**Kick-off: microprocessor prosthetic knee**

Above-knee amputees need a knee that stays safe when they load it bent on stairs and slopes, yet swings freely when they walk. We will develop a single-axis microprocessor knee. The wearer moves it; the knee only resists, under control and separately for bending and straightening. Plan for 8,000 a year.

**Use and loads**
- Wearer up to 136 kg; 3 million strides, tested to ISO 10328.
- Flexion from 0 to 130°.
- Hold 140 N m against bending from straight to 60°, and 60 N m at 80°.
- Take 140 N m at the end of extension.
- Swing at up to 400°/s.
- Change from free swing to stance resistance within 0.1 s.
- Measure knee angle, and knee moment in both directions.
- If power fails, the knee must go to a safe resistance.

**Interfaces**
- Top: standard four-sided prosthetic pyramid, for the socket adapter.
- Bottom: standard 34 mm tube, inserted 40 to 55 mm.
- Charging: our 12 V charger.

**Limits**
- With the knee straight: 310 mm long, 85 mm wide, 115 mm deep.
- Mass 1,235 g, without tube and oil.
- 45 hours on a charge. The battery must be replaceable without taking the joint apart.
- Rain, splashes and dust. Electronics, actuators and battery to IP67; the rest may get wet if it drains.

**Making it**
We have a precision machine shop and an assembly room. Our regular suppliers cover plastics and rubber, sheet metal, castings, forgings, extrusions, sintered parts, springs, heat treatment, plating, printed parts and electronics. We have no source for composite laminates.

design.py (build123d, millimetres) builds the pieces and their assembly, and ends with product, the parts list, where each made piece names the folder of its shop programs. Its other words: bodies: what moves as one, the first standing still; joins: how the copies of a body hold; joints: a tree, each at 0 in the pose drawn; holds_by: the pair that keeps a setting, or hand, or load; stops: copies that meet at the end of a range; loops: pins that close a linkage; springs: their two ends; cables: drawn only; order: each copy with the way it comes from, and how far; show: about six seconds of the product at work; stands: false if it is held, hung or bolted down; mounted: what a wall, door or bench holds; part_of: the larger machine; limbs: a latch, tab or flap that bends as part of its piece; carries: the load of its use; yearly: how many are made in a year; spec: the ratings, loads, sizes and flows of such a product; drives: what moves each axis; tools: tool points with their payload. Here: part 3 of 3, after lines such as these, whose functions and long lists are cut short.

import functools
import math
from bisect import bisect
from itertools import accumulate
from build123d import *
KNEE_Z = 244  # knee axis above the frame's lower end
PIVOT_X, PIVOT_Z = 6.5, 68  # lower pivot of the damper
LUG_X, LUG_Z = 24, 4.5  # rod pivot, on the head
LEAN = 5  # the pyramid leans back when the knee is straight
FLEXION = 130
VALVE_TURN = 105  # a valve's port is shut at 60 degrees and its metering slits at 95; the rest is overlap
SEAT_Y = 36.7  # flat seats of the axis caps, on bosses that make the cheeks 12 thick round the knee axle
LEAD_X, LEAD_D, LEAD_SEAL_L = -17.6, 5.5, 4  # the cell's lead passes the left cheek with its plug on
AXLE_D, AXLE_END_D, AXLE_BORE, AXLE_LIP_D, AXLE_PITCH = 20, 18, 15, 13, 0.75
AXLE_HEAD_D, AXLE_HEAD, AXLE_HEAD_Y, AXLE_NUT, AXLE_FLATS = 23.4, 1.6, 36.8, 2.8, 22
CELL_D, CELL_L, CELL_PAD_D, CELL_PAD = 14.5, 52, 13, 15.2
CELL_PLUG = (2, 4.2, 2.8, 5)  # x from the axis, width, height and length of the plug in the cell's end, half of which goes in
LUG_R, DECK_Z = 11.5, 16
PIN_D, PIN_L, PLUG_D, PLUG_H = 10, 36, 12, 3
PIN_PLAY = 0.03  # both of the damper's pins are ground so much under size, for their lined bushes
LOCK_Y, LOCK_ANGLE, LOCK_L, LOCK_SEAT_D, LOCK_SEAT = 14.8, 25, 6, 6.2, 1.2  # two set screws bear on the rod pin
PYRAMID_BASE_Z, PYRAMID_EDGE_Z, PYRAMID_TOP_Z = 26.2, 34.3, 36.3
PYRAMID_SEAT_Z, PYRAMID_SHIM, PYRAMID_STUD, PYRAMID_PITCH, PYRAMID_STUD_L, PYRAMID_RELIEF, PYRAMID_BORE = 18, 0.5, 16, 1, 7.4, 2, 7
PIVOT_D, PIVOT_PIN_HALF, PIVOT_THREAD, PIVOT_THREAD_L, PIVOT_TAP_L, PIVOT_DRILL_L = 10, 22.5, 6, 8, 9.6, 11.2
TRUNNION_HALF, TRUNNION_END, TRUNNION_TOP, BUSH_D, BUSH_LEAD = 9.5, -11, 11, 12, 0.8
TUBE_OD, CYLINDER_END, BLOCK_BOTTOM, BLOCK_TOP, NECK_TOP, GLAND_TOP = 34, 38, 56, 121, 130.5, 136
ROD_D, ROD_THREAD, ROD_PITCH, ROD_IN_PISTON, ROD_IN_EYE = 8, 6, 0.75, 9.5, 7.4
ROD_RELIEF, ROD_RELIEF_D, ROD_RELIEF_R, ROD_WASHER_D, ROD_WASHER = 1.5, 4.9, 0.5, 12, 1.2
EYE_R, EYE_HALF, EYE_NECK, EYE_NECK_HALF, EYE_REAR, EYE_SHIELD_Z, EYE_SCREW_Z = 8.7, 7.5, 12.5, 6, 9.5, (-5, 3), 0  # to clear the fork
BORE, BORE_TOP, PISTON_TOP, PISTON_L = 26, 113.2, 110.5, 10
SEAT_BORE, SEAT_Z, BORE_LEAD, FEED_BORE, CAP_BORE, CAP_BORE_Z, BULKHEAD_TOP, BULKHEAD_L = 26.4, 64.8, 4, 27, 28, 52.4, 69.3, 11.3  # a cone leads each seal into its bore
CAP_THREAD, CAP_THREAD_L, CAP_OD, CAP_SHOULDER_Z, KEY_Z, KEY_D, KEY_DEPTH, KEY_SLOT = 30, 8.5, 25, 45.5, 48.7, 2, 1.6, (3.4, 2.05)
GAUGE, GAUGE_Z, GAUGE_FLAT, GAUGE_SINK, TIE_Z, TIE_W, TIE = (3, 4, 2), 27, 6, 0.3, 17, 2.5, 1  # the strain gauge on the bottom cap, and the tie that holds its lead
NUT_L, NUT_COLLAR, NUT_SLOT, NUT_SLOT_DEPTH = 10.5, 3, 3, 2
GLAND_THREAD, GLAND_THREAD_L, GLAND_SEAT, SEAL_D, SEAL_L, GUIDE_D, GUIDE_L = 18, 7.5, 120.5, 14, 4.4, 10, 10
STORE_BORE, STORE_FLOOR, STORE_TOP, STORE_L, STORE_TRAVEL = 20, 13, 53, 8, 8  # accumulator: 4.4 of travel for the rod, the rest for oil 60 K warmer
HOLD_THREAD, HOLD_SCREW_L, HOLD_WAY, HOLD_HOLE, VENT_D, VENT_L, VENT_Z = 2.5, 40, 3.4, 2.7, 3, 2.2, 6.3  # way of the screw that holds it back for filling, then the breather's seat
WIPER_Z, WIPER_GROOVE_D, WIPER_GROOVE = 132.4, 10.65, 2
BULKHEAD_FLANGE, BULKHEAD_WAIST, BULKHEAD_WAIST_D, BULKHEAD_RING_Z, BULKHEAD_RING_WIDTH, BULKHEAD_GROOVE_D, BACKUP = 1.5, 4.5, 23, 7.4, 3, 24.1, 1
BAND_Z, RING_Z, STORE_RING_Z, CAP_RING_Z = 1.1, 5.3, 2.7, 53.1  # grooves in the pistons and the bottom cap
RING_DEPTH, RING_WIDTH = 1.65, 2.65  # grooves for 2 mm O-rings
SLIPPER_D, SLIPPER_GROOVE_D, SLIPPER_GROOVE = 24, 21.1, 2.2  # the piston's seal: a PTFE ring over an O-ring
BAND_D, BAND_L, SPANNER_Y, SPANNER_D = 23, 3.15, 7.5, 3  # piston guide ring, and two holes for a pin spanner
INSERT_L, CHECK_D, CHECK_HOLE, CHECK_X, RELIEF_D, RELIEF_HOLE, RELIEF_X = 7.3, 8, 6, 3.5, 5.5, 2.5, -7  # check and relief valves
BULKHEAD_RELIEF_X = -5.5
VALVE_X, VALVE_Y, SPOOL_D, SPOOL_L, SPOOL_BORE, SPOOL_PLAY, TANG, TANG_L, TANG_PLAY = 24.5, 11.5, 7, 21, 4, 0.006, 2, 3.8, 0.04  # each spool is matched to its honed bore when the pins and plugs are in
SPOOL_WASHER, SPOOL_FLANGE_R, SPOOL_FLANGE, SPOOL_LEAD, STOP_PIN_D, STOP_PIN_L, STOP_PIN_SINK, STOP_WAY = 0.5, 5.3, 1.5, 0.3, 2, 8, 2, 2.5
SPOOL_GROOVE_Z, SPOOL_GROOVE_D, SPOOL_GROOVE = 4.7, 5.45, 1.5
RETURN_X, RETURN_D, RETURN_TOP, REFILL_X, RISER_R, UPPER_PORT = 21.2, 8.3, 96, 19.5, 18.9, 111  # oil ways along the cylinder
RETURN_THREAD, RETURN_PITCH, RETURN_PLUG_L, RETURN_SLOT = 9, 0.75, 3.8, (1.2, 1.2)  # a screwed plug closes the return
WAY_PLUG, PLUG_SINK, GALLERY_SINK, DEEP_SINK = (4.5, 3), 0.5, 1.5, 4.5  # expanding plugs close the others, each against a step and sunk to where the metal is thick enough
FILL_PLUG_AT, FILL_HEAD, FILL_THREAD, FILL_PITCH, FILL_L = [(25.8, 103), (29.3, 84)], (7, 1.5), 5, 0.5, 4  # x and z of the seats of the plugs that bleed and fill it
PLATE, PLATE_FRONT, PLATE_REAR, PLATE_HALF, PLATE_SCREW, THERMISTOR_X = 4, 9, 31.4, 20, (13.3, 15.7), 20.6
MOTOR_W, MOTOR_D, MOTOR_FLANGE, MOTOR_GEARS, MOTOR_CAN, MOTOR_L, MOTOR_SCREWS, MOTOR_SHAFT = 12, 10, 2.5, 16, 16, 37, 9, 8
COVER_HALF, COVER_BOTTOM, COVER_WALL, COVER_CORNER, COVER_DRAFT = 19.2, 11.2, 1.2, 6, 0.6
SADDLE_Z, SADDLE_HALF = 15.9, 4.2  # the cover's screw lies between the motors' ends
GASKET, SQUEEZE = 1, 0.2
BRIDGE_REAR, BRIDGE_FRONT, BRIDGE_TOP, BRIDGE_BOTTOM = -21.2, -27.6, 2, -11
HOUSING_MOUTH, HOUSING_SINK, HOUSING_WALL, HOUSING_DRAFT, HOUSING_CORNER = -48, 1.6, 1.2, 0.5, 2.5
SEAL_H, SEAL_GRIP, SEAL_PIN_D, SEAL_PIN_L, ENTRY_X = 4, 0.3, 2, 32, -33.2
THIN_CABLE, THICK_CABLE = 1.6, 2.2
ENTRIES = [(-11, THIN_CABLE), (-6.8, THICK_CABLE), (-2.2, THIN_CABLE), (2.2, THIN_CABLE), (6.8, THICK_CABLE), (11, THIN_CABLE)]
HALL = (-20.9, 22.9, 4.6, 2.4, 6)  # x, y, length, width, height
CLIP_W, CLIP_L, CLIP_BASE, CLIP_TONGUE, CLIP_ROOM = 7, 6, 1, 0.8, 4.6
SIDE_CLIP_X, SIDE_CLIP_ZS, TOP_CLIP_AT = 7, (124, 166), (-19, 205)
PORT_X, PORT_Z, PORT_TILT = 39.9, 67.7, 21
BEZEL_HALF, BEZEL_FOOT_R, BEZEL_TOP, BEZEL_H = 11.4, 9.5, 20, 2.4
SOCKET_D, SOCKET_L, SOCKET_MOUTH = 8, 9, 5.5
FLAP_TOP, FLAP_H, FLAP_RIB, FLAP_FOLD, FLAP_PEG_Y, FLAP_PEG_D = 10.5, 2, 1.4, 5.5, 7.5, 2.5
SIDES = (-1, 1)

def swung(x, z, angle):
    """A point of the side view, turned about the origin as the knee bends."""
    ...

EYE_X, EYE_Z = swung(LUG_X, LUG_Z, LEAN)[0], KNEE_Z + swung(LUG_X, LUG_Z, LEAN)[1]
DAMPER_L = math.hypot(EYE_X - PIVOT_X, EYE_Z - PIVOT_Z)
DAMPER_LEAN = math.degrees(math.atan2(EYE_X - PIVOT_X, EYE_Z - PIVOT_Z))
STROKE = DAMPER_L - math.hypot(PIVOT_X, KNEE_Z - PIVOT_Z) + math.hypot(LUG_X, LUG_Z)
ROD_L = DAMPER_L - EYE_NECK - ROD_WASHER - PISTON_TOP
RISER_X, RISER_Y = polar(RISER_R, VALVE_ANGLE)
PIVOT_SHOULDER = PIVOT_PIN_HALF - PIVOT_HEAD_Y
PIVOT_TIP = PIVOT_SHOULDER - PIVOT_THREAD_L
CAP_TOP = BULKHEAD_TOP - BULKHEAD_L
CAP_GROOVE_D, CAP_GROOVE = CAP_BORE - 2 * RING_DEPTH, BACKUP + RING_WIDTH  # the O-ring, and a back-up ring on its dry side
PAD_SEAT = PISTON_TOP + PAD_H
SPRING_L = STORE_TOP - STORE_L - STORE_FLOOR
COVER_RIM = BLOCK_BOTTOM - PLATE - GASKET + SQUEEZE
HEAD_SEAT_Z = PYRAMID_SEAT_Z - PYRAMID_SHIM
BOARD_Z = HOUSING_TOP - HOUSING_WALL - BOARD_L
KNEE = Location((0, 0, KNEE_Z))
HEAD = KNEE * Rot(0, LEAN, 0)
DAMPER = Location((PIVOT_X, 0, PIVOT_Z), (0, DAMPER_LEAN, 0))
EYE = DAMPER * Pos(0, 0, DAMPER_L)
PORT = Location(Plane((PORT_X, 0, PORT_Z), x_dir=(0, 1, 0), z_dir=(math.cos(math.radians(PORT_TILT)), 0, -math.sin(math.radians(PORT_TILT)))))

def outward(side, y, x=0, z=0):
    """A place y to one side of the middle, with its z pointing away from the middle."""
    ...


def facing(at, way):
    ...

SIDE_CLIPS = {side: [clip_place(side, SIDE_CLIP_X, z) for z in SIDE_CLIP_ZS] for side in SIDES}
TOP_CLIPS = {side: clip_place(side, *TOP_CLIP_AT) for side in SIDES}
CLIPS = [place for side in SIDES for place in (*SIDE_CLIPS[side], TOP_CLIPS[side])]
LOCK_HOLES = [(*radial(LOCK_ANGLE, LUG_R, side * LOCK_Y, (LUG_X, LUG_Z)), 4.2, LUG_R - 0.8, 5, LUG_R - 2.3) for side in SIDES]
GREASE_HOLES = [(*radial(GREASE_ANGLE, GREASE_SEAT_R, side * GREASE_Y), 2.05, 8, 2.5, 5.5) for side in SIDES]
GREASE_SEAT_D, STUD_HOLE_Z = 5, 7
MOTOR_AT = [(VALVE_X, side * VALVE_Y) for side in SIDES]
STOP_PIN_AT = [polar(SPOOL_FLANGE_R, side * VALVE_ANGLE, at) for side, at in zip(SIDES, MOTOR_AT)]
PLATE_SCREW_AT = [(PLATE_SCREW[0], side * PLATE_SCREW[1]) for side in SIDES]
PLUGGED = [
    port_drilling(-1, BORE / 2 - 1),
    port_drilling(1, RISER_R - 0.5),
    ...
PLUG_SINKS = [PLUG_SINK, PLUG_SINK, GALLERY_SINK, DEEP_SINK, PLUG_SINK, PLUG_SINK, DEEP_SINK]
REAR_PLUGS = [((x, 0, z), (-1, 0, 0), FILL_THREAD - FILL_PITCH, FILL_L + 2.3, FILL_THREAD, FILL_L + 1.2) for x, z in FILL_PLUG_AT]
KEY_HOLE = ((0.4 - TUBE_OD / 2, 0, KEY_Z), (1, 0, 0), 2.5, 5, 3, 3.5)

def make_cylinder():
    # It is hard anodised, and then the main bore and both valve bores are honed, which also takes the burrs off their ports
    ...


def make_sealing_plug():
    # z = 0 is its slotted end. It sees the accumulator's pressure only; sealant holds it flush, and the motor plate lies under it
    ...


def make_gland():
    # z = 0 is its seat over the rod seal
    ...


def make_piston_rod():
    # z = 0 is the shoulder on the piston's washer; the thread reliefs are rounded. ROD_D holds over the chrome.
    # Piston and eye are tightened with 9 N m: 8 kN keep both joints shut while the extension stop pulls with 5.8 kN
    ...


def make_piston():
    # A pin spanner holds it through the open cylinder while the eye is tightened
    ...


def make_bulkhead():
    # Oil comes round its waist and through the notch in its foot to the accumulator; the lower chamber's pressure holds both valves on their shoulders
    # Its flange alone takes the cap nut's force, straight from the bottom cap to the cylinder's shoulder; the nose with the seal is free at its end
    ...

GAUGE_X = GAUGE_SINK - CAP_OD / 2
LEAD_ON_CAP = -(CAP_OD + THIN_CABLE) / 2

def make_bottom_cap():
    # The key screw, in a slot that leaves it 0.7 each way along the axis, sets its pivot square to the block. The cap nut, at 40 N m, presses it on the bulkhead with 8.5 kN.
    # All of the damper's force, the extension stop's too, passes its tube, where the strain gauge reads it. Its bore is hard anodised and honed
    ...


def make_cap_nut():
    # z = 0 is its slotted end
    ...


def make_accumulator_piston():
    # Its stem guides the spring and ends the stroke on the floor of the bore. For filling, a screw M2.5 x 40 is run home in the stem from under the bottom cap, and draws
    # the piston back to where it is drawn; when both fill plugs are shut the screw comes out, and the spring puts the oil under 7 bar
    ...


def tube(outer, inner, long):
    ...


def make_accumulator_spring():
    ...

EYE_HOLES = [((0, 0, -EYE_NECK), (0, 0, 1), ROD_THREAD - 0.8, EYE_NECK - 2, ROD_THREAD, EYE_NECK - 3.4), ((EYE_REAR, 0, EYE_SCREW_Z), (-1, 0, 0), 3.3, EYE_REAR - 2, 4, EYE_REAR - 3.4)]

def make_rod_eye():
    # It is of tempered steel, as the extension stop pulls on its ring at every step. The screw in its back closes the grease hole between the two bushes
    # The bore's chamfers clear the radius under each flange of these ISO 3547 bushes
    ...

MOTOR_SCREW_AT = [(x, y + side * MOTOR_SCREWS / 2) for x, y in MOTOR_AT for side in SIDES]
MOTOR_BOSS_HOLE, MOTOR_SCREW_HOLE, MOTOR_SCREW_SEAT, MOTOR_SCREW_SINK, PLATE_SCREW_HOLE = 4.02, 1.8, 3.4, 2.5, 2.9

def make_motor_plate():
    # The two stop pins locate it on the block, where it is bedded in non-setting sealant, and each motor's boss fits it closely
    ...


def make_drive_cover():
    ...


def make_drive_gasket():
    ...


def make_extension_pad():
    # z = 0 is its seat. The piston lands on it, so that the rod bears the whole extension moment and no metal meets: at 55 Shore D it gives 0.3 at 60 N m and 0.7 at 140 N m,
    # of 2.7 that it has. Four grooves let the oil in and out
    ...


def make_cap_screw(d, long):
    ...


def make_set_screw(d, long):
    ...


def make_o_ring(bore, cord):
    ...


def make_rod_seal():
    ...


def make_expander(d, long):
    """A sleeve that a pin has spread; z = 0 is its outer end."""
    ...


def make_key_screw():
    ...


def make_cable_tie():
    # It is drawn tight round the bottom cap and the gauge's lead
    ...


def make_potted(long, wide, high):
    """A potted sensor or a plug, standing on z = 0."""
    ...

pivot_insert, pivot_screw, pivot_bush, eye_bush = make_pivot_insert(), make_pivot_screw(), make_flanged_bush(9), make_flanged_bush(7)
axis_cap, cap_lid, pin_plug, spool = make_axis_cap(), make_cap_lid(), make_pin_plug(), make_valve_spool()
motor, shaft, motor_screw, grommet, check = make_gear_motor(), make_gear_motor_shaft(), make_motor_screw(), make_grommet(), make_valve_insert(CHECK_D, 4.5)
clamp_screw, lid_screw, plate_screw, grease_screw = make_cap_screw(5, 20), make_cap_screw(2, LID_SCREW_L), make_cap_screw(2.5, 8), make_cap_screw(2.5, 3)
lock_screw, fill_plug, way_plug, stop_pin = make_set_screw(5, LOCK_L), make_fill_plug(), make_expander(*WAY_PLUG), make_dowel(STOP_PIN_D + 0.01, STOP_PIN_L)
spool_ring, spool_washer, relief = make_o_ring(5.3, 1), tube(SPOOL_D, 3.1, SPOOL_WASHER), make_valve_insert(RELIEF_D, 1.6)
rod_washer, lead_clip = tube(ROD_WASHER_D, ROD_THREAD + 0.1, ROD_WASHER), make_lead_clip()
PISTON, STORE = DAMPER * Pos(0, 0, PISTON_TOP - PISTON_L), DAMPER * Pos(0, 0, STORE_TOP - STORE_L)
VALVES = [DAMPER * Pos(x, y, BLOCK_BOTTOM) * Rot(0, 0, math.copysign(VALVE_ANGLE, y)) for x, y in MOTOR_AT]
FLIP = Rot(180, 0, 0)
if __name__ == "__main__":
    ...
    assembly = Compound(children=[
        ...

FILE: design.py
        *[HEAD * facing(at, -Vector(way)) * Pos(0, 0, (PIN_D - PIN_PLAY) / 2 + LOCK_L - LUG_R) * lock_screw for at, way, *_ in LOCK_HOLES],  # Lock screw
        *[HEAD * facing(at, -Vector(way)) * grease_screw for at, way, *_ in GREASE_HOLES],  # Grease screw
        DAMPER * make_cylinder(),  # Cylinder-1
        DAMPER * Pos(0, 0, PAD_SEAT) * FLIP * make_extension_pad(),  # Extension pad-1
        DAMPER * Pos(0, 0, GLAND_SEAT) * make_gland(),  # Gland-1
        DAMPER * Pos(0, 0, GLAND_SEAT) * tube(GUIDE_D, ROD_D + 0.03, GUIDE_L),  # Guide bush-1
        DAMPER * Pos(0, 0, GLAND_SEAT) * FLIP * make_rod_seal(),  # Rod seal-1
        DAMPER * Pos(0, 0, WIPER_Z + WIPER_GROOVE / 2) * make_o_ring(7.8, 1.5),  # Wiper ring-1
        DAMPER * Pos(0, 0, CAP_TOP) * make_bulkhead(),  # Bulkhead-1
        DAMPER * Pos(0, 0, CAP_TOP + BULKHEAD_RING_Z) * tube(SEAT_BORE, BULKHEAD_GROOVE_D, BACKUP),  # Back-up ring-1
        DAMPER * Pos(0, 0, CAP_TOP + BULKHEAD_RING_Z + (BULKHEAD_RING_WIDTH + BACKUP) / 2) * make_o_ring(24, 1.5),  # Seat ring-1
        DAMPER * Pos(0, 0, CAP_RING_Z) * tube(CAP_BORE, CAP_GROOVE_D, BACKUP),  # Cap back-up ring-1
        DAMPER * Pos(0, 0, CAP_RING_Z + BACKUP + RING_WIDTH / 2) * make_o_ring(24.5, 2),  # Cap ring-1
        *[DAMPER * Pos(x, 0, top - INSERT_L) * check for x, top in ((RETURN_X, RETURN_TOP), (CHECK_X, BULKHEAD_TOP))],  # Check valve
        DAMPER * Pos(BULKHEAD_RELIEF_X, 0, BULKHEAD_TOP) * FLIP * relief,  # Relief valve-1
        DAMPER * Pos(RETURN_X, 0, BLOCK_BOTTOM) * make_sealing_plug(),  # Sealing plug-1
        *[DAMPER * facing(at, -Vector(way)) * Pos(0, 0, -sink) * way_plug for (at, way, *_), sink in zip(PLUGGED[:-1], PLUG_SINKS)],  # Oilway plug
        DAMPER * Pos(RISER_X, RISER_Y, BLOCK_BOTTOM + DEEP_SINK) * FLIP * way_plug,  # Riser plug-1
        *[DAMPER * facing(at, -Vector(way)) * fill_plug for at, way, *_ in REAR_PLUGS],  # Fill plug
        DAMPER * make_bottom_cap(),  # Bottom cap-1
        DAMPER * Pos(0, 0, CAP_SHOULDER_Z - NUT_L) * make_cap_nut(),  # Cap nut-1
        DAMPER * facing(KEY_HOLE[0], (-1, 0, 0)) * make_key_screw(),  # Key screw-1
        DAMPER * Pos(0, 0, VENT_Z) * FLIP * make_expander(VENT_D + 0.04, VENT_L),  # Breather-1
        DAMPER * Pos(GAUGE_X, 0, GAUGE_Z) * Rot(0, -90, 0) * make_potted(*GAUGE),  # Strain gauge-1
        DAMPER * Pos(0, 0, TIE_Z) * make_cable_tie(),  # Cable tie-1
        *[DAMPER * outward(side, TRUNNION_HALF) * pivot_bush for side in SIDES],  # Pivot bush
        STORE * make_accumulator_piston(),  # Accumulator piston-1
        STORE * Pos(0, 0, STORE_RING_Z + RING_WIDTH / 2) * make_o_ring(16.5, 2),  # Accumulator ring-1
        DAMPER * Pos(0, 0, STORE_FLOOR) * make_accumulator_spring(),  # Accumulator spring-1
        *[place * Pos(0, 0, SPOOL_WASHER) * spool for place in VALVES],  # Valve spool
        *[place * Pos(0, 0, SPOOL_WASHER + SPOOL_GROOVE_Z + SPOOL_GROOVE / 2) * spool_ring for place in VALVES],  # Spool ring
        *[place * spool_washer for place in VALVES],  # Spool washer
        *[DAMPER * Pos(x, y, BLOCK_BOTTOM + STOP_PIN_L / 2 - STOP_PIN_SINK) * stop_pin for x, y in STOP_PIN_AT],  # Stop pin
        DAMPER * Pos(0, 0, BLOCK_BOTTOM) * make_motor_plate(),  # Motor plate-1
        *[DAMPER * Pos(x, y, BLOCK_BOTTOM - PLATE) * Rot(0, 0, 90) * motor for x, y in MOTOR_AT],  # Valve motor
        *[place * Pos(0, 0, -PLATE) * shaft for place in VALVES],  # Valve motor shaft
        *[DAMPER * Pos(x, y, BLOCK_BOTTOM - MOTOR_SCREW_SINK) * motor_screw for x, y in MOTOR_SCREW_AT],  # Motor screw
        *[DAMPER * Pos(x, y, BLOCK_BOTTOM - PLATE) * FLIP * plate_screw for x, y in PLATE_SCREW_AT],  # Plate screw
        DAMPER * Pos(THERMISTOR_X, 0, BLOCK_BOTTOM - PLATE) * FLIP * make_potted(2, 3, 3),  # Oil thermistor-1
        DAMPER * Pos(0, 0, COVER_RIM - SQUEEZE / 2) * make_drive_gasket(),  # Drive gasket-1
        DAMPER * make_drive_cover(),  # Drive cover-1
        *[DAMPER * Pos(x, y, COVER_BOTTOM) * grommet for x, y in MOTOR_AT],  # Grommet
        DAMPER * Pos(VALVE_X, 0, SADDLE_Z - 0.5) * tube(7, 3.2, 0.5),  # Cover washer-1
        DAMPER * Pos(VALVE_X, 0, SADDLE_Z - 0.5) * FLIP * make_cap_screw(3, 40),  # Cover screw-1
        DAMPER * Pos(0, 0, PISTON_TOP) * make_piston_rod(),  # Piston rod-1
        *[DAMPER * Pos(0, 0, z) * rod_washer for z in (PISTON_TOP - ROD_WASHER, PISTON_TOP + ROD_L)],  # Rod washer
        PISTON * make_piston(),  # Piston-1
        PISTON * Pos(0, 0, RING_Z + SLIPPER_GROOVE / 2) * make_o_ring(20.6, 1.8),  # Piston ring-1
        PISTON * Pos(0, 0, RING_Z + 0.05) * tube(BORE, SLIPPER_D, SLIPPER_GROOVE - 0.1),  # Slipper ring-1
        PISTON * Pos(0, 0, BAND_Z + 0.05) * tube(BORE - 0.04, BAND_D, BAND_L - 0.1),  # Guide ring-1
        PISTON * Pos(RELIEF_X, 0, INSERT_L) * FLIP * relief,  # Extension relief valve-1
        EYE * make_rod_eye(),  # Rod eye-1
        *[EYE * outward(side, EYE_HALF) * eye_bush for side in SIDES],  # Eye bush
        EYE * facing(EYE_HOLES[1][0], (1, 0, 0)) * Pos(0, 0, 0.3) * make_set_screw(4, 4),  # Eye screw-1
    ])


def spot(body_name, place, at, way):
    """A point of a cable's run, with its direction."""
    start = (place * Pos(*at)).position
    return [body_name, list(start), list(((place * Pos(*at) * Pos(*way)).position - start).normalized())]


def into_housing(side, x, y, low, k):
    """The last stretch of a cable: down the side wall, round a bight with 100 mm of slack, and up through the seal to its socket on the board."""
    entry, foot = ENTRIES[k][0], ENTRY_X + 1.5
    r = math.hypot(foot - x, entry - side * y) / 2
    return [spot("frame", KNEE, (x, side * y, low + r), (0, 0, -1)), spot("frame", KNEE, ((x + foot) / 2, (side * y + entry) / 2, low), (foot - x, entry - side * y, 0)),
            spot("frame", KNEE, (foot, entry, low + r), (0, 0, 1)), *(spot("frame", KNEE, (ENTRY_X, entry, z), (0, 0, 1)) for z in (HOUSING_MOUTH - 1, BOARD_Z + 2))]


def in_clip(place, x, way):
    """A cable lies under a clip's tongue, x from its middle, and runs with the clip's y or against it."""
    return [spot("frame", place, (x, end * way * CLIP_L / 2, CLIP_BASE + THICK_CABLE / 2), (0, way, 0)) for end in SIDES]


def over_the_side(side, seat, front, top):
    """A cable from below climbs the side wall through two clips, and turns down again."""
    r = (SIDE_CLIP_X + seat - front) / 2
    return [*(point for place in SIDE_CLIPS[side] for point in in_clip(place, seat, side)),
            *(spot("frame", KNEE, (x, side * y, z), way) for x, y, z, way in ((front + r, 25.5, top, (-1, 0, 0)), (front, 24, top - r, (0, 0, -1))))]


def up_the_side(side, outer, k):
    """Two cables lie on each side wall, the one in a wider loop round the other."""
    seat, front, top, y, low = (THICK_CABLE / 2, -18, -56, 23, -106) if outer else (-THICK_CABLE / 2, -12, -62, 24, -114)
    return [*over_the_side(side, seat, front, top), *into_housing(side, front, y, low, k)]


def drive_lead(side, k):
    return [*(spot("cylinder", DAMPER, (x, side * y, z), (u, side * v, w)) for (x, y, z), (u, v, w) in (
        ((VALVE_X, VALVE_Y, BLOCK_BOTTOM - PLATE - MOTOR_L), (0, 0, -1)), ((VALVE_X, VALVE_Y, COVER_BOTTOM - 1.1), (0, 0, -1)), ((18.9, 15.6, 3.1), (-0.81, 0.58, 0)),
        ((12.8, 20, 10.8), (-0.1, 0.1, 1)))), *up_the_side(side, side < 0, k)]


def copies(name, count=2):
    return [f"{name}-{k + 1}" for k in range(count)]


def put(names, way=None, travel=30, **more):
    return {"put": [names] if isinstance(names, str) else names, **({"from": list(way), "travel": travel} if way else {}), **more}


def from_each_side(name, travel=30):
    return [put(copy, (0, side, 0), travel) for copy, side in zip(copies(name), SIDES)]


def thread(male, d, pitch, start, end, x=0):
    return {"male": male, "d": d, "pitch": pitch, "from": [x, 0, start], "to": [x, 0, end]}


def made(folder, material, finish, **more):
    return {"folder": folder, "material": material, "finish": finish, **more}


def bought(name, material, finish, grams, **more):
    return {"bought": name, "material": material, "finish": finish, "grams": grams, **more}


def bent(knee):
    """The knee at an angle, with the accumulator where the rod's oil puts it."""
    x, z = swung(LUG_X, LUG_Z, LEAN + knee)
    return {"knee": knee, "accumulator": round((math.hypot(x - PIVOT_X, KNEE_Z + z - PIVOT_Z) - DAMPER_L) * (ROD_D / STORE_BORE) ** 2, 1)}


def aimed(lean, way):
    x, z = swung(way[0], way[2], lean)
    return x, way[1], z


ALLOY, LIGHT, DARK = "aluminium 7075-T6", "aluminium", "#3a2e28 plastic"
UP, ALONG, BACK = (0, 0, 1), aimed(DAMPER_LEAN, (0, 0, 1)), aimed(DAMPER_LEAN, (0, 0, -1))
PORT_WAY = aimed(PORT_TILT, (1, 0, 0))
BEARING = "drawn cup needle bearing HK2014-RS, 20 x 26 x 14, with a lip seal"
MOTOR = "coreless servo gear motor 10 mm, planetary 64:1, 3.7 V, 240 rpm, 0.04 N m, 1.2 A and 0.11 N m stalled, life 1000 h, with encoder, flange and a two-flat shaft"
LINED = "mild steel strip with sintered bronze and PTFE lining"
USER_KG, OIL_BAR, KNEE_NM = 136, 200, 140  # the relief valve holds 140 N m up to 65 degrees, and 70 N m at 80
WAY_PLUGS, LEAD_CLIPS = copies("Oilway plug", len(PLUGGED) - 1), copies("Lead clip", len(CLIPS))

product = {
    "name": "Microprocessor prosthetic knee",
    "yearly": 8000,
    "pieces": {
        "Shin frame": made("shin_frame", "aluminium A356", "#4a4036 paint"),
        "Pivot insert": made("pivot_insert", ALLOY, LIGHT),
        "Pivot pin": made("pivot_pin", "stainless steel 420", "ground steel", threads=[
            thread(False, PIVOT_THREAD, 1, side * PIVOT_PIN_HALF, side * (PIVOT_PIN_HALF - PIVOT_TAP_L)) for side in SIDES]),
        "Pivot screw": made("pivot_screw", "stainless steel 303", "stainless steel", threads=[thread(True, PIVOT_THREAD, 1, PIVOT_SHOULDER - 1.5, PIVOT_TIP)]),
        "Knee axle": made("knee_axle", "case-hardening steel 16MnCr5", "ground steel", threads=[thread(True, AXLE_END_D, AXLE_PITCH, SEAT_Y, SEAT_Y + AXLE_NUT)]),
        "Axle nut": made("axle_nut", "stainless steel 303", "stainless steel", threads=[thread(False, AXLE_END_D, AXLE_PITCH, 0, AXLE_NUT)]),
        "Axis cap": made("axis_cap", "TPU", DARK),
        "Cap lid": made("cap_lid", "TPU", DARK),
        "Cell pad": made("cell_pad", "foam", "black foam"),
        "Extension pad": made("extension_pad", "TPU", "black rubber"),
        "Flexion stop": made("flexion_stop", "TPU", "black rubber"),
        "Electronics housing": made("electronics_housing", "ASA", "black plastic"),
        "Cable seal": made("cable_seal", "silicone", "black rubber"),
        "Main board": made("main_board", "FR4", "green"),
        "Top lid": made("top_lid", "ASA", DARK),
        "Port bezel": made("port_bezel", "ASA", DARK),
        "Port cover": made("port_cover", "TPU", DARK),
        "Knee head": made("knee_head", ALLOY, LIGHT, threads=[thread(False, PYRAMID_STUD, PYRAMID_PITCH, HEAD_SEAT_Z, STUD_HOLE_Z + 2)]),
        "Pyramid": made("pyramid", "stainless steel 420", "stainless steel", threads=[thread(True, PYRAMID_STUD, PYRAMID_PITCH, PYRAMID_SEAT_Z - PYRAMID_RELIEF, PYRAMID_SEAT_Z - PYRAMID_STUD_L)]),
        "Pin plug": made("pin_plug", "TPU", DARK),
        "Cylinder": made("cylinder", ALLOY, LIGHT, threads=[thread(False, CAP_THREAD, 1, CYLINDER_END, CYLINDER_END + CAP_THREAD_L),
                                                            thread(False, GLAND_THREAD, 1, NECK_TOP, NECK_TOP - GLAND_THREAD_L),
                                                            thread(False, RETURN_THREAD, RETURN_PITCH, BLOCK_BOTTOM, BLOCK_BOTTOM + RETURN_PLUG_L + 1.5, RETURN_X)]),
        "Gland": made("gland", "stainless steel 303", "stainless steel", threads=[thread(True, GLAND_THREAD, 1, NECK_TOP - GLAND_SEAT, NECK_TOP - GLAND_SEAT - GLAND_THREAD_L)]),
        "Bulkhead": made("bulkhead", ALLOY, LIGHT),
        "Bottom cap": made("bottom_cap", ALLOY, LIGHT),
        "Cap nut": made("cap_nut", ALLOY, LIGHT, threads=[thread(True, CAP_THREAD, 1, NUT_COLLAR, NUT_L)]),
        "Accumulator piston": made("accumulator_piston", "acetal (POM)", "white plastic"),
        "Accumulator spring": made("accumulator_spring", "chrome-silicon valve spring steel", "steel"),
        "Valve spool": made("valve_spool", "stainless steel 420", "ground steel"),
        "Motor plate": made("motor_plate", "aluminium 5052-H32", LIGHT),
        "Drive gasket": made("drive_gasket", "rubber NBR", "black rubber"),
        "Drive cover": made("drive_cover", "PA6-GF30", "black plastic"),
        "Piston rod": made("piston_rod", "alloy steel 42CrMo4", "chrome", threads=[thread(True, ROD_THREAD, ROD_PITCH, -ROD_RELIEF, -ROD_IN_PISTON),
                                                                                    thread(True, ROD_THREAD, ROD_PITCH, ROD_L + ROD_RELIEF, ROD_L + ROD_IN_EYE)]),
        "Piston": made("piston", ALLOY, LIGHT, threads=[thread(False, ROD_THREAD, ROD_PITCH, 0, PISTON_L - ROD_WASHER)]),
        "Rod eye": made("rod_eye", "alloy steel 42CrMo4", "nickel", threads=[thread(False, ROD_THREAD, ROD_PITCH, -EYE_NECK, -BUSH_D / 2)]),
        "Rod pin": made("rod_pin", "stainless steel 420", "ground steel"),
        "Sealing plug": made("sealing_plug", ALLOY, LIGHT, threads=[thread(True, RETURN_THREAD, RETURN_PITCH, 0, RETURN_PLUG_L)]),
        "Clamp screw": {"bought": "ISO4762 M5x20 10.9", "finish": "zinc steel"},
        "Lid screw": {"bought": "ISO4762 M2x8", "finish": "blackened stainless steel"},
        "Lock screw": {"bought": "ISO4026 M5x6", "finish": "stainless steel"},

        "Grease screw": {"bought": "ISO4762 M2.5x3"},
        "Motor screw": {"bought": "ISO7045 M1.6x3"},
        "Plate screw": {"bought": "ISO4762 M2.5x8"},
        "Cover screw": {"bought": "ISO4762 M3x40"},
        "Cover washer": {"bought": "NYLON M3"},
        "Eye screw": {"bought": "ISO4026 M4x4", "finish": "stainless steel"},
        "Wiper ring": {"bought": "ORING 7.8x1.5", "material": "rubber NBR"},
        "Seat ring": {"bought": "ORING 24x1.5", "material": "rubber NBR"},
        "Cap ring": {"bought": "ORING 24.5x2", "material": "rubber NBR"},
        "Accumulator ring": {"bought": "ORING 16.5x2", "material": "rubber NBR"},
        "Spool ring": {"bought": "ORING 5.3x1", "material": "rubber NBR"},
        "Piston ring": {"bought": "ORING 20.6x1.8", "material": "rubber NBR"},
        "Slipper ring": bought("piston slipper seal 26 x 24 x 2.1, 400 bar", "PTFE", "brown plastic", 0.4, flexible=True),
        "Back-up ring": bought("split back-up ring 24.1 x 26.4 x 1, 400 bar", "PTFE", "white plastic", 0.2, flexible=True),
        "Cap back-up ring": bought("split back-up ring 24.7 x 28 x 1, 400 bar", "PTFE", "white plastic", 0.3, flexible=True),
        "Guide ring": bought("split piston guide ring 26 x 23 x 3", "PTFE", "brown plastic", 0.8, flexible=True),
        "Rod seal": bought("hydraulic rod seal 8 x 14 x 4, NBR u-cup, 160 bar", "rubber NBR", "black rubber", 0.4),
        "Bearing cup": bought(BEARING, "case-hardened sheet steel", "bright steel", 9),
        "Bearing needles": bought(BEARING, "bearing steel 100Cr6 needles in a steel cage", "bright steel", 6.3),
        "Bearing seal": bought(BEARING, "rubber NBR", "black rubber", 0.3),
        "Thrust washer": bought("polymer thrust washer 20 x 30 x 1", "acetal (POM)", "black plastic", 0.6),
        "Spool washer": bought("thrust washer 3.1 x 7 x 0.5, bearing-grade PTFE with 25% carbon", "PTFE with 25% carbon", "black plastic", 0.03),
        "Pyramid pin": bought("hardened dowel pin 3 x 8, stainless, ISO 8734", "hardened stainless steel, 50 HRC", "ground steel", 0.44),
        "Stop pin": bought("hardened dowel pin 2 x 8, stainless, ISO 8734", "hardened stainless steel, 50 HRC", "ground steel", 0.2),
        "Seal pin": bought("slotted spring pin 2 x 32, stainless, ISO 8752", "stainless spring steel 301", "stainless steel", 0.5),
        "Key screw": bought("set screw M3 x 4 with dog point, ISO 4028", "stainless steel", "stainless steel", 0.15, threads=[thread(True, 3, 0.5, 0, -2.5)]),
        "Pyramid shim": bought("ground shim ring 16 x 35.5 x 0.5, from a set of 0.38 to 0.62 in steps of 0.01", "stainless steel", "stainless steel", 3.1),
        "Rod washer": bought("hardened supporting ring 6 x 12 x 1.2, DIN 988", "hardened spring steel, 45 HRC", "steel", 0.8),
        "Eye bush": bought("flanged composite bush 10 x 12 x 7, flange 18", LINED, "tin-plated steel", 2.9),
        "Guide bush": bought("wrapped composite bush 8 x 10 x 10", LINED, "tin-plated steel", 2.1),
        "Pivot bush": bought("flanged composite bush 10 x 12 x 9, flange 18", LINED, "tin-plated steel", 3.4),
        "Check valve": bought("press-in check valve 8 mm, opens at 0.1 bar, 280 bar", "stainless steel", "stainless steel", 1.7),
        "Relief valve": bought("press-in relief valve 5.5 mm, opens at 200 bar", "stainless steel", "stainless steel", 0.9),
        "Extension relief valve": bought("press-in relief valve 5.5 mm, opens at 80 bar", "stainless steel", "stainless steel", 0.9),
        "Oilway plug": bought("expanding sealing plug 4.5 x 3, 350 bar", "stainless steel", "stainless steel", 0.33),
        "Riser plug": bought("expanding sealing plug 4.5 x 3, 350 bar", "stainless steel", "stainless steel", 0.33),
        "Fill plug": bought("sealing screw M5 x 0.5 x 4 with an O-ring under its head, 250 bar", "stainless steel", "stainless steel", 0.9, threads=[thread(True, FILL_THREAD, FILL_PITCH, 0, -FILL_L)]),
        "Breather": bought("press-in breather plug 3 mm with a waterproof membrane", "stainless steel", "stainless steel", 0.08),
        "Valve motor": bought(MOTOR, "steel", "nickel", 15, threads=[thread(False, 1.6, 0.35, 0, -2, side * MOTOR_SCREWS / 2) for side in SIDES]),
        "Valve motor shaft": bought(MOTOR, "steel", "steel", 0.55),
        "Grommet": bought("rubber grommet for a 4 mm hole, 4 x 2, 1.2 mm panel", "rubber", "black rubber", 0.1, flexible=True),
        "Cell": bought("sealed lithium-ion pack 14500, 3.7 V 1000 mAh, 3 A, with protection, thermistor and a socket in its end", "steel", "blue plastic", 23),
        "Cell plug": bought("sealed and keyed three-pin plug, 3 A", "PBT", "white plastic", 0.05),
        "Beeper vent": bought("self-adhesive acoustic vent membrane 6 mm, IP68", "polyester carrier with acrylic adhesive", "black plastic", 0.01),
        "Lead seal": bought("slit single-wire seal for a 5.5 mm hole and 1.6 mm lead", "silicone", "black rubber", 0.09),
        "Ring magnet": bought("ring magnet 37 x 33 x 3, magnetised across, neodymium", "neodymium", "nickel", 4.9),
        "Angle sensor": bought("Hall angle sensor 3.3 V, sine and cosine, potted, with lead", "epoxy", "black plastic", 0.4),
        "Strain gauge": bought("strain gauge bridge 3.3 V with amplifier, potted, with lead", "epoxy", "black plastic", 0.04),
        "Cable tie": bought("cable tie 2.5 x 160, nylon, 80 N", "PA66", "black plastic", 0.3, flexible=True),
        "Lead clip": bought("self-adhesive wire clip 7 x 6, nylon, for two leads up to 2.2 mm", "PA66", "black plastic", 0.11),
        "Oil thermistor": bought("thermistor NTC 10k, potted", "epoxy", "black plastic", 0.1),
        "Charging socket": bought("sealed four-pin charging socket 8 mm, 12 V 1 A", "PBT with gold-plated pins", "black plastic", 0.8),
    },
    "bodies": {
        "frame": ["Shin frame-1"],
        "head": ["Knee head-1", "Pyramid-1", "Pyramid shim-1", "Pyramid pin-1", "Ring magnet-1", "Rod pin-1", *copies("Bearing cup"), *copies("Bearing needles"), *copies("Bearing seal"),
                 *copies("Thrust washer"), *copies("Pin plug"), *copies("Lock screw"), *copies("Grease screw")],
        "cylinder": ["Cylinder-1", "Gland-1", "Guide bush-1", "Rod seal-1", "Wiper ring-1", "Bulkhead-1", "Seat ring-1", "Relief valve-1", "Sealing plug-1", "Riser plug-1", *WAY_PLUGS,
                     "Bottom cap-1", "Cap ring-1", "Cap nut-1", "Key screw-1", "Breather-1", "Accumulator spring-1", "Motor plate-1", "Oil thermistor-1", "Drive gasket-1", "Drive cover-1",
                     "Cover washer-1", "Cover screw-1", "Extension pad-1", "Back-up ring-1", "Cap back-up ring-1", "Strain gauge-1", "Cable tie-1",
                     *copies("Check valve"), *copies("Fill plug"), *copies("Pivot bush"), *copies("Stop pin"), *copies("Spool washer"),
                     *copies("Valve motor"), *copies("Motor screw", 4), *copies("Plate screw"), *copies("Grommet")],
        "rod": ["Piston rod-1", "Piston-1", "Piston ring-1", "Slipper ring-1", "Guide ring-1", "Extension relief valve-1", "Rod eye-1", "Eye screw-1", *copies("Rod washer"), *copies("Eye bush")],
        "accumulator": ["Accumulator piston-1", "Accumulator ring-1"],
        "flexion spool": ["Valve spool-1", "Spool ring-1", "Valve motor shaft-1"],
        "extension spool": ["Valve spool-2", "Spool ring-2", "Valve motor shaft-2"],
    },
    "joins": [
        ["Port bezel-1", "Shin frame-1", "glue"], ["Angle sensor-1", "Shin frame-1", "glue"], ["Charging socket-1", "Port bezel-1", "glue"], ["Port cover-1", "Port bezel-1", "glue"],
        ["Beeper vent-1", "Electronics housing-1", "glue"], ["Electronics housing-1", "Top lid-1", "glue"],
        ["Ring magnet-1", "Knee head-1", "glue"], ["Oil thermistor-1", "Motor plate-1", "glue"], ["Strain gauge-1", "Bottom cap-1", "glue"],
        ["Cable tie-1", "Bottom cap-1", "tie"], *([copy, "Shin frame-1", "glue"] for copy in LEAD_CLIPS),
        # Anaerobic compound, which hand tools part again, locks these threads
        ["Axle nut-1", "Knee axle-1", "glue"],
        *([copy, "Pivot pin-1", "glue"] for copy in copies("Pivot screw")),
        *([copy, "Knee head-1", "glue"] for copy in ["Pyramid-1", *copies("Lock screw")]),
        *([copy, "Cylinder-1", "glue"] for copy in ["Gland-1", "Cap nut-1", "Key screw-1", "Sealing plug-1"]),
        ["Piston-1", "Piston rod-1", "glue"], ["Rod eye-1", "Piston rod-1", "glue"], ["Eye screw-1", "Rod eye-1", "glue"], ["Cover screw-1", "Motor plate-1", "glue"],
        *([lid, cap, "press"] for lid, cap in zip(copies("Cap lid"), copies("Axis cap"))),
        ["Axis cap-1", "Knee axle-1", "press"], ["Axis cap-2", "Axle nut-1", "press"],
        *([copy, "Shin frame-1", "press"] for copy in ["Lead seal-1", "Flexion stop-1", *copies("Pivot insert"), *copies("Axis cap")]),
        *([copy, "Knee head-1", "press"] for copy in ["Pyramid pin-1", *copies("Bearing cup"), *copies("Thrust washer"), *copies("Pin plug")]),
        *([copy, "Bottom cap-1", "press"] for copy in ["Breather-1", *copies("Pivot bush")]),
        *([copy, "Cylinder-1", "press"] for copy in ["Rod seal-1", "Extension pad-1", "Check valve-1", "Riser plug-1", *WAY_PLUGS, *copies("Stop pin")]),
        *([copy, "Bulkhead-1", "press"] for copy in ["Check valve-2", "Relief valve-1"]),
        *([copy, "Rod eye-1", "press"] for copy in copies("Eye bush")),
        *([copy, "Electronics housing-1", "press"] for copy in ["Cable seal-1", "Seal pin-1"]),
        ["Extension relief valve-1", "Piston-1", "press"], ["Guide bush-1", "Gland-1", "press"],
        ["Cell plug-1", "Cell-1", "press"],  # its contacts and two sealing ribs hold it
    ],
    "joints": [
        # The wearer moves the knee. What holds it is not the ring's friction but the oil between the piston and a shut valve; the oil isn't drawn
        {"name": "knee", "type": "hinge", "on": "frame", "moves": "head", "at": [0, 0, KNEE_Z], "axis": [0, 1, 0], "range": [0, FLEXION], "holds_by": ["Slipper ring-1", "Cylinder-1"]},
        {"name": "damper pivot", "type": "hinge", "on": "frame", "moves": "cylinder", "at": [PIVOT_X, 0, PIVOT_Z], "axis": [0, 1, 0], "range": [-14, 0.5]},
        {"name": "piston", "type": "slide", "on": "cylinder", "moves": "rod", "at": list(EYE.position), "axis": ALONG, "range": [-STROKE - 0.2, 0]},
        {"name": "accumulator", "type": "slide", "on": "cylinder", "moves": "accumulator", "at": list((DAMPER * Pos(0, 0, STORE_TOP)).position), "axis": ALONG,
         "range": [-STORE_TRAVEL, CAP_TOP - STORE_TOP], "holds_by": "load"},
        *({"name": f"{name} valve", "type": "hinge", "on": "cylinder", "moves": f"{name} spool", "at": list((DAMPER * Pos(x, y, BLOCK_BOTTOM)).position), "axis": ALONG,
           "range": [0, VALVE_TURN]} for name, (x, y) in zip(("flexion", "extension"), MOTOR_AT)),
    ],
    "limbs": [{"name": "port cover", "of": "Port cover-1", "box": [[-BEZEL_HALF, -BEZEL_HALF, -2], [BEZEL_HALF, FLAP_FOLD, 2 * FLAP_H]],
               "at": list((PORT * Pos(0, FLAP_FOLD, BEZEL_H + FLAP_H / 2)).position), "axis": [0, -1, 0], "range": [0, 100]}],
    "loops": [{"between": ["rod", "head"], "at": [EYE_X, 0, EYE_Z], "axis": [0, 1, 0]}],
    "stops": [*({"joint": name, "at": 0, "between": ["Piston-1", "Extension pad-1"]} for name in ("knee", "piston")), {"joint": "knee", "at": FLEXION, "between": ["Knee head-1", "Flexion stop-1"]},
              *({"joint": f"{name} valve", "at": at, "between": [f"Valve spool-{k}", f"Stop pin-{k}"]} for k, name in ((1, "flexion"), (2, "extension")) for at in (0, VALVE_TURN))],
    "springs": [{"copy": "Accumulator spring-1", "from": ["cylinder", list((DAMPER * Pos(0, 0, STORE_FLOOR)).position)],
                 "to": ["accumulator", list((DAMPER * Pos(0, 0, STORE_FLOOR + SPRING_L)).position)]}],
    # At every start each valve is run against its stop pin, shut, at a third of the voltage (0.037 N m), and its encoder counts from there. Seal and washer take 0.02 N m
    # at any pressure in the cylinder. Against these a valve goes from open to its stance setting in 0.07 s, and 3 million strides are 110 h of running.
    "drives": [{"joint": f"{name} valve", "by": [f"Valve motor-{k}", f"Valve motor shaft-{k}"], "rated": 0.04, "peak": 0.11, "speed": 1180}
               for k, name in ((1, "flexion"), (2, "extension"))],
    # Rails: VBAT, 3.7 V from the cell, 2.5 A at most, feeds the motor drivers, the vibrator and the regulator; if the cell cuts out, 70 mF feed it through a diode and set the
    # flexion valve to its safe resistance; +3V3, 50 mA, feeds processor, inertial unit, beeper and sensors; +12V, 0.15 A from the charging socket, is stepped down to +5V
    # for the charger, which the cell's thermistor stops.
    # Cell and its thermistor: J1, first cable. Charging socket: J2, second cable.
    # Flexion motor (1.2 A stalled, driver U7), its encoder and the oil thermistor: J3, third cable. Extension motor (driver U8) and its encoder: J4, fourth cable.
    # The drive leads pass their grommets bare and are soldered to the encoders. All six are led up through the frame with their plugs on, and plugged in above it.
    # The cables are drawn to just inside the housing; from there their cores run on to the plugs
    "cables": [
        {"d": THIN_CABLE, "finish": "black rubber", "through": [
            *(spot("frame", KNEE, at, way) for at, way in (
                ((CELL_PLUG[0], -(CELL_L + CELL_PLUG[3]) / 2, 0), (0, -1, 0)), ((-3, -39.4, 0), (-1, 0, 0)), ((LEAD_X + 5, -39.3, 0), (-1, 0, 0)), ((LEAD_X, -34.3, 0), (0, 1, 0)),
                ((LEAD_X, -27.5, 0), (0, 1, 0)), ((LEAD_X, -22.5, -5), (0, 0, -1)), ((-17.2, -23.4, -14), (0, -0.15, -1)))),
            *in_clip(TOP_CLIPS[-1], 0, 1), *into_housing(-1, -23, 20.5, -98, 0)]},
        {"d": THIN_CABLE, "finish": "black rubber", "through": [
            spot("frame", PORT, (0, 0, BEZEL_H - SOCKET_L), (0, 0, -1)), spot("frame", PORT, (4.8, -2.8, BEZEL_H - SOCKET_L - 5.5), (0.85, -0.5, 0)),
            spot("frame", Location(), (25.5, 14.5, 65.3), (-0.2, 1, 0)), spot("frame", Location(), (23.5, 21.5, 72.5), (-0.1, 0.2, 1)),
            spot("frame", Location(), (21, 24, 90), (-0.3, 0.1, 1)), *up_the_side(1, True, 3)]},
        {"d": THICK_CABLE, "finish": "black rubber", "through": drive_lead(-1, 1)},
        {"d": THICK_CABLE, "finish": "black rubber", "through": drive_lead(1, 4)},
        {"d": THIN_CABLE, "finish": "black rubber", "through": [
            spot("frame", KNEE, (*HALL[:2], BRIDGE_BOTTOM - HALL[4]), (0, 0, -1)), *in_clip(TOP_CLIPS[1], 0, -1), *into_housing(1, -23, 20.5, -98, 5)]},
        {"d": THIN_CABLE, "finish": "black rubber", "through": [  # it leaves the damper beside the lower pivot, where that only rocks
            *(spot("cylinder", DAMPER, at, way) for at, way in (
                ((LEAD_ON_CAP, 0, GAUGE_Z - GAUGE[0] / 2), (0, 0, -1)), ((LEAD_ON_CAP, 0, TIE_Z - TIE_W), (0, 0, -1)),
                ((-15, -8, 6.5), (-0.1, -1, 0)), ((-14, -16.5, 15), (0.2, -0.2, 1)))), *up_the_side(-1, False, 2)]},
        {"d": 0.8, "finish": "black rubber", "through": [
            spot("cylinder", DAMPER, (THERMISTOR_X, 0, BLOCK_BOTTOM - PLATE - 3), (0, 0, -1)), spot("cylinder", DAMPER, (THERMISTOR_X, -4, 25), (0, -0.3, -1)),
            spot("cylinder", DAMPER, (THERMISTOR_X + 1, -7.8, 19), (0.5, -0.7, -0.4))]},
    ],
    "order": [
        put("Shin frame-1"),
        *from_each_side("Pivot insert"),
        put(copies("Clamp screw"), (0, -1, 0), 35),
        put("Port bezel-1", PORT_WAY), put("Charging socket-1", PORT_WAY), put("Port cover-1", PORT_WAY),
        put("Flexion stop-1", path=[[0, 0, -7], [60, 0, 0]]), put("Angle sensor-1", path=[[0, 0, -1], [50, 0, 0]]),
        *(put(copy, path=[[0, -place.position.Y / 2, 0], [80, 0, 50]]) for copy, place in zip(LEAD_CLIPS, CLIPS)),
        {"group": "piston", "steps": [put("Piston-1"), put("Extension relief valve-1", BACK), put("Piston ring-1", ALONG), put("Slipper ring-1", in_place="opened"),
                                      put("Guide ring-1", in_place="opened"), put("Rod washer-1", ALONG), put("Piston rod-1", ALONG)]},
        {"group": "gland", "steps": [put("Gland-1"), put("Wiper ring-1", ALONG), put("Guide bush-1", BACK)]},
        {"group": "eye", "steps": [put("Rod eye-1"), *from_each_side("Eye bush"), put("Eye screw-1", aimed(DAMPER_LEAN, (1, 0, 0)))]},
        {"group": "bulkhead", "steps": [put("Bulkhead-1"), put(["Check valve-2", "Relief valve-1"], ALONG), put("Back-up ring-1", in_place="opened"), put("Seat ring-1", ALONG)]},
        {"group": "store", "steps": [put("Accumulator piston-1"), put("Accumulator ring-1", ALONG)]},
        {"group": "bottom cap", "steps": [put("Bottom cap-1"), put("Cap back-up ring-1", in_place="opened"), put("Cap ring-1", ALONG),
                                          put("Accumulator spring-1", ALONG, 50), put("@store", ALONG, 40)]},
        *({"group": f"spool {k}", "steps": [put(f"Valve spool-{k}"), put(f"Spool ring-{k}", ALONG)]} for k in (1, 2)),
        {"group": "drives", "steps": [put("Motor plate-1"), *(put([f"Valve motor-{k}", f"Valve motor shaft-{k}"], BACK) for k in (1, 2)), put(copies("Motor screw", 4), ALONG),
                                      put(copies("Spool washer"), ALONG), put("Oil thermistor-1", BACK, 40)]},
        {"group": "drive cover", "steps": [put("Drive cover-1"), put(copies("Grommet"), BACK)]},
        {"group": "damper", "steps": [
            put("Cylinder-1"), put("Check valve-1", BACK, 70), put("Sealing plug-1", BACK), put("Riser plug-1", BACK), put(copies("Stop pin"), BACK),
            *(put(copy, aimed(DAMPER_LEAN, tuple(-v for v in way))) for copy, (_, way, *_) in zip(WAY_PLUGS, PLUGGED)),
            put("Extension pad-1", BACK, 85), put("@piston", BACK, 140), put("Rod seal-1", ALONG, 70), put("@gland", ALONG, 60), put("Rod washer-2", ALONG), put("@eye", ALONG), put("@bulkhead", BACK, 40),
            put("@bottom cap", BACK), put("Key screw-1", aimed(DAMPER_LEAN, (-1, 0, 0))), put("Cap nut-1", BACK, 60),
            put("@spool 1", BACK, 45), put("@spool 2", BACK, 45), put("@drives", BACK, 80), put(copies("Plate screw"), BACK, 70),
            put("Drive gasket-1", BACK, 70), put("@drive cover", BACK, 70), put("Cover washer-1", BACK), put("Cover screw-1", BACK, 70),
            # It is filled under vacuum, with the rod out and the accumulator held back; the breather goes in when the holding screw is out
            put(copies("Fill plug"), aimed(DAMPER_LEAN, (1, 0, 0))), put("Breather-1", BACK), *from_each_side("Pivot bush"),
            put("Strain gauge-1", aimed(DAMPER_LEAN, (-1, 0, 0))), put("Cable tie-1", in_place="tied")]},
        put("@damper", ALONG, 220),
        put("Pivot pin-1", (0, -1, 0), 55), *from_each_side("Pivot screw"),
        {"group": "head", "steps": [
            put("Knee head-1"), put("Pyramid shim-1", aimed(LEAN, UP)), put("Pyramid-1", aimed(LEAN, UP)), put("Pyramid pin-1", aimed(LEAN, (-1, 0, 0))),
            *(put([f"Bearing {part}-{k}" for part in ("cup", "needles", "seal")], (0, side, 0)) for k, side in zip((1, 2), SIDES)), *from_each_side("Thrust washer"),
            put(copies("Grease screw"), aimed(LEAN, tuple(-v for v in GREASE_HOLES[0][1]))), put("Pin plug-2", (0, 1, 0)), put("Ring magnet-1", (0, 1, 0))]},
        put("@head", UP, 50),
        put("Knee axle-1", (0, -1, 0), 85), put("Axle nut-1", (0, 1, 0)),
        put("Rod pin-1", (0, -1, 0), 55), put(copies("Lock screw"), aimed(LEAN, tuple(-v for v in LOCK_HOLES[0][1]))), put("Pin plug-1", (0, -1, 0)),
        put("Cell-1", (0, 1, 0), 70), put("Cell plug-1", (0, -1, 0)), put("Lead seal-1", (0, -1, 0)), *from_each_side("Axis cap"), put("Cell pad-1", (0, 1, 0)), *from_each_side("Cap lid"),
        {"group": "electronics", "steps": [put("Electronics housing-1"), put("Top lid-1", UP), put("Beeper vent-1", (-1, 0, 0)), put("Main board-1", (0, 0, -1), 70),
                                           put("Cable seal-1", (0, 0, -1)), put("Seal pin-1", (0, 1, 0), 40)]},
        put("@electronics", UP, 70), put(copies("Lid screw"), UP),
    ],
    "show": [
        {"move": {"flexion valve": 80}, "seconds": 0.3},
        {"move": bent(15), "seconds": 0.5}, {"move": {**bent(2), "flexion valve": 0}, "seconds": 0.5},
        {"move": bent(62), "seconds": 0.7}, {"move": {**bent(0), "flexion valve": VALVE_TURN, "extension valve": 55}, "seconds": 0.8},
        {"move": {"flexion valve": 75, "extension valve": 0}, "seconds": 0.2},
        {"move": bent(90), "seconds": 1.1, "steady": True}, {"move": bent(FLEXION), "seconds": 0.5, "steady": True},
        {"move": {**bent(90), "flexion valve": 0}, "seconds": 0.5, "steady": True}, {"move": bent(0), "seconds": 1, "steady": True},
    ],
    "tools": [{"on": "Pyramid-1", "at": list((HEAD * Pos(0, 0, PYRAMID_TOP_Z)).position), "payload_kg": USER_KG}],
    "carries": [{"on": ["Pyramid-1"], "newtons": round(USER_KG * 9.81)}],
    "stands": False,
    "mounted": ["Shin frame-1"],
    "part_of": "above-knee leg prosthesis",
    "spec": {  # IP67 is for the cell, the drives and the electronics; the frame lets water in and drains
        "grams": 1235, "size": [101, 84, 281], "volts": 3.7, "ip": 67, "run_hours": 45,
        "loads": [{"on": "Pyramid-1", "newtons": round(USER_KG * 9.81), "way": [0, 0, -1]}, {"in": "Cylinder-1", "bar": OIL_BAR},
                  {"joint": "knee", "newton_metres": KNEE_NM}],
    },
}
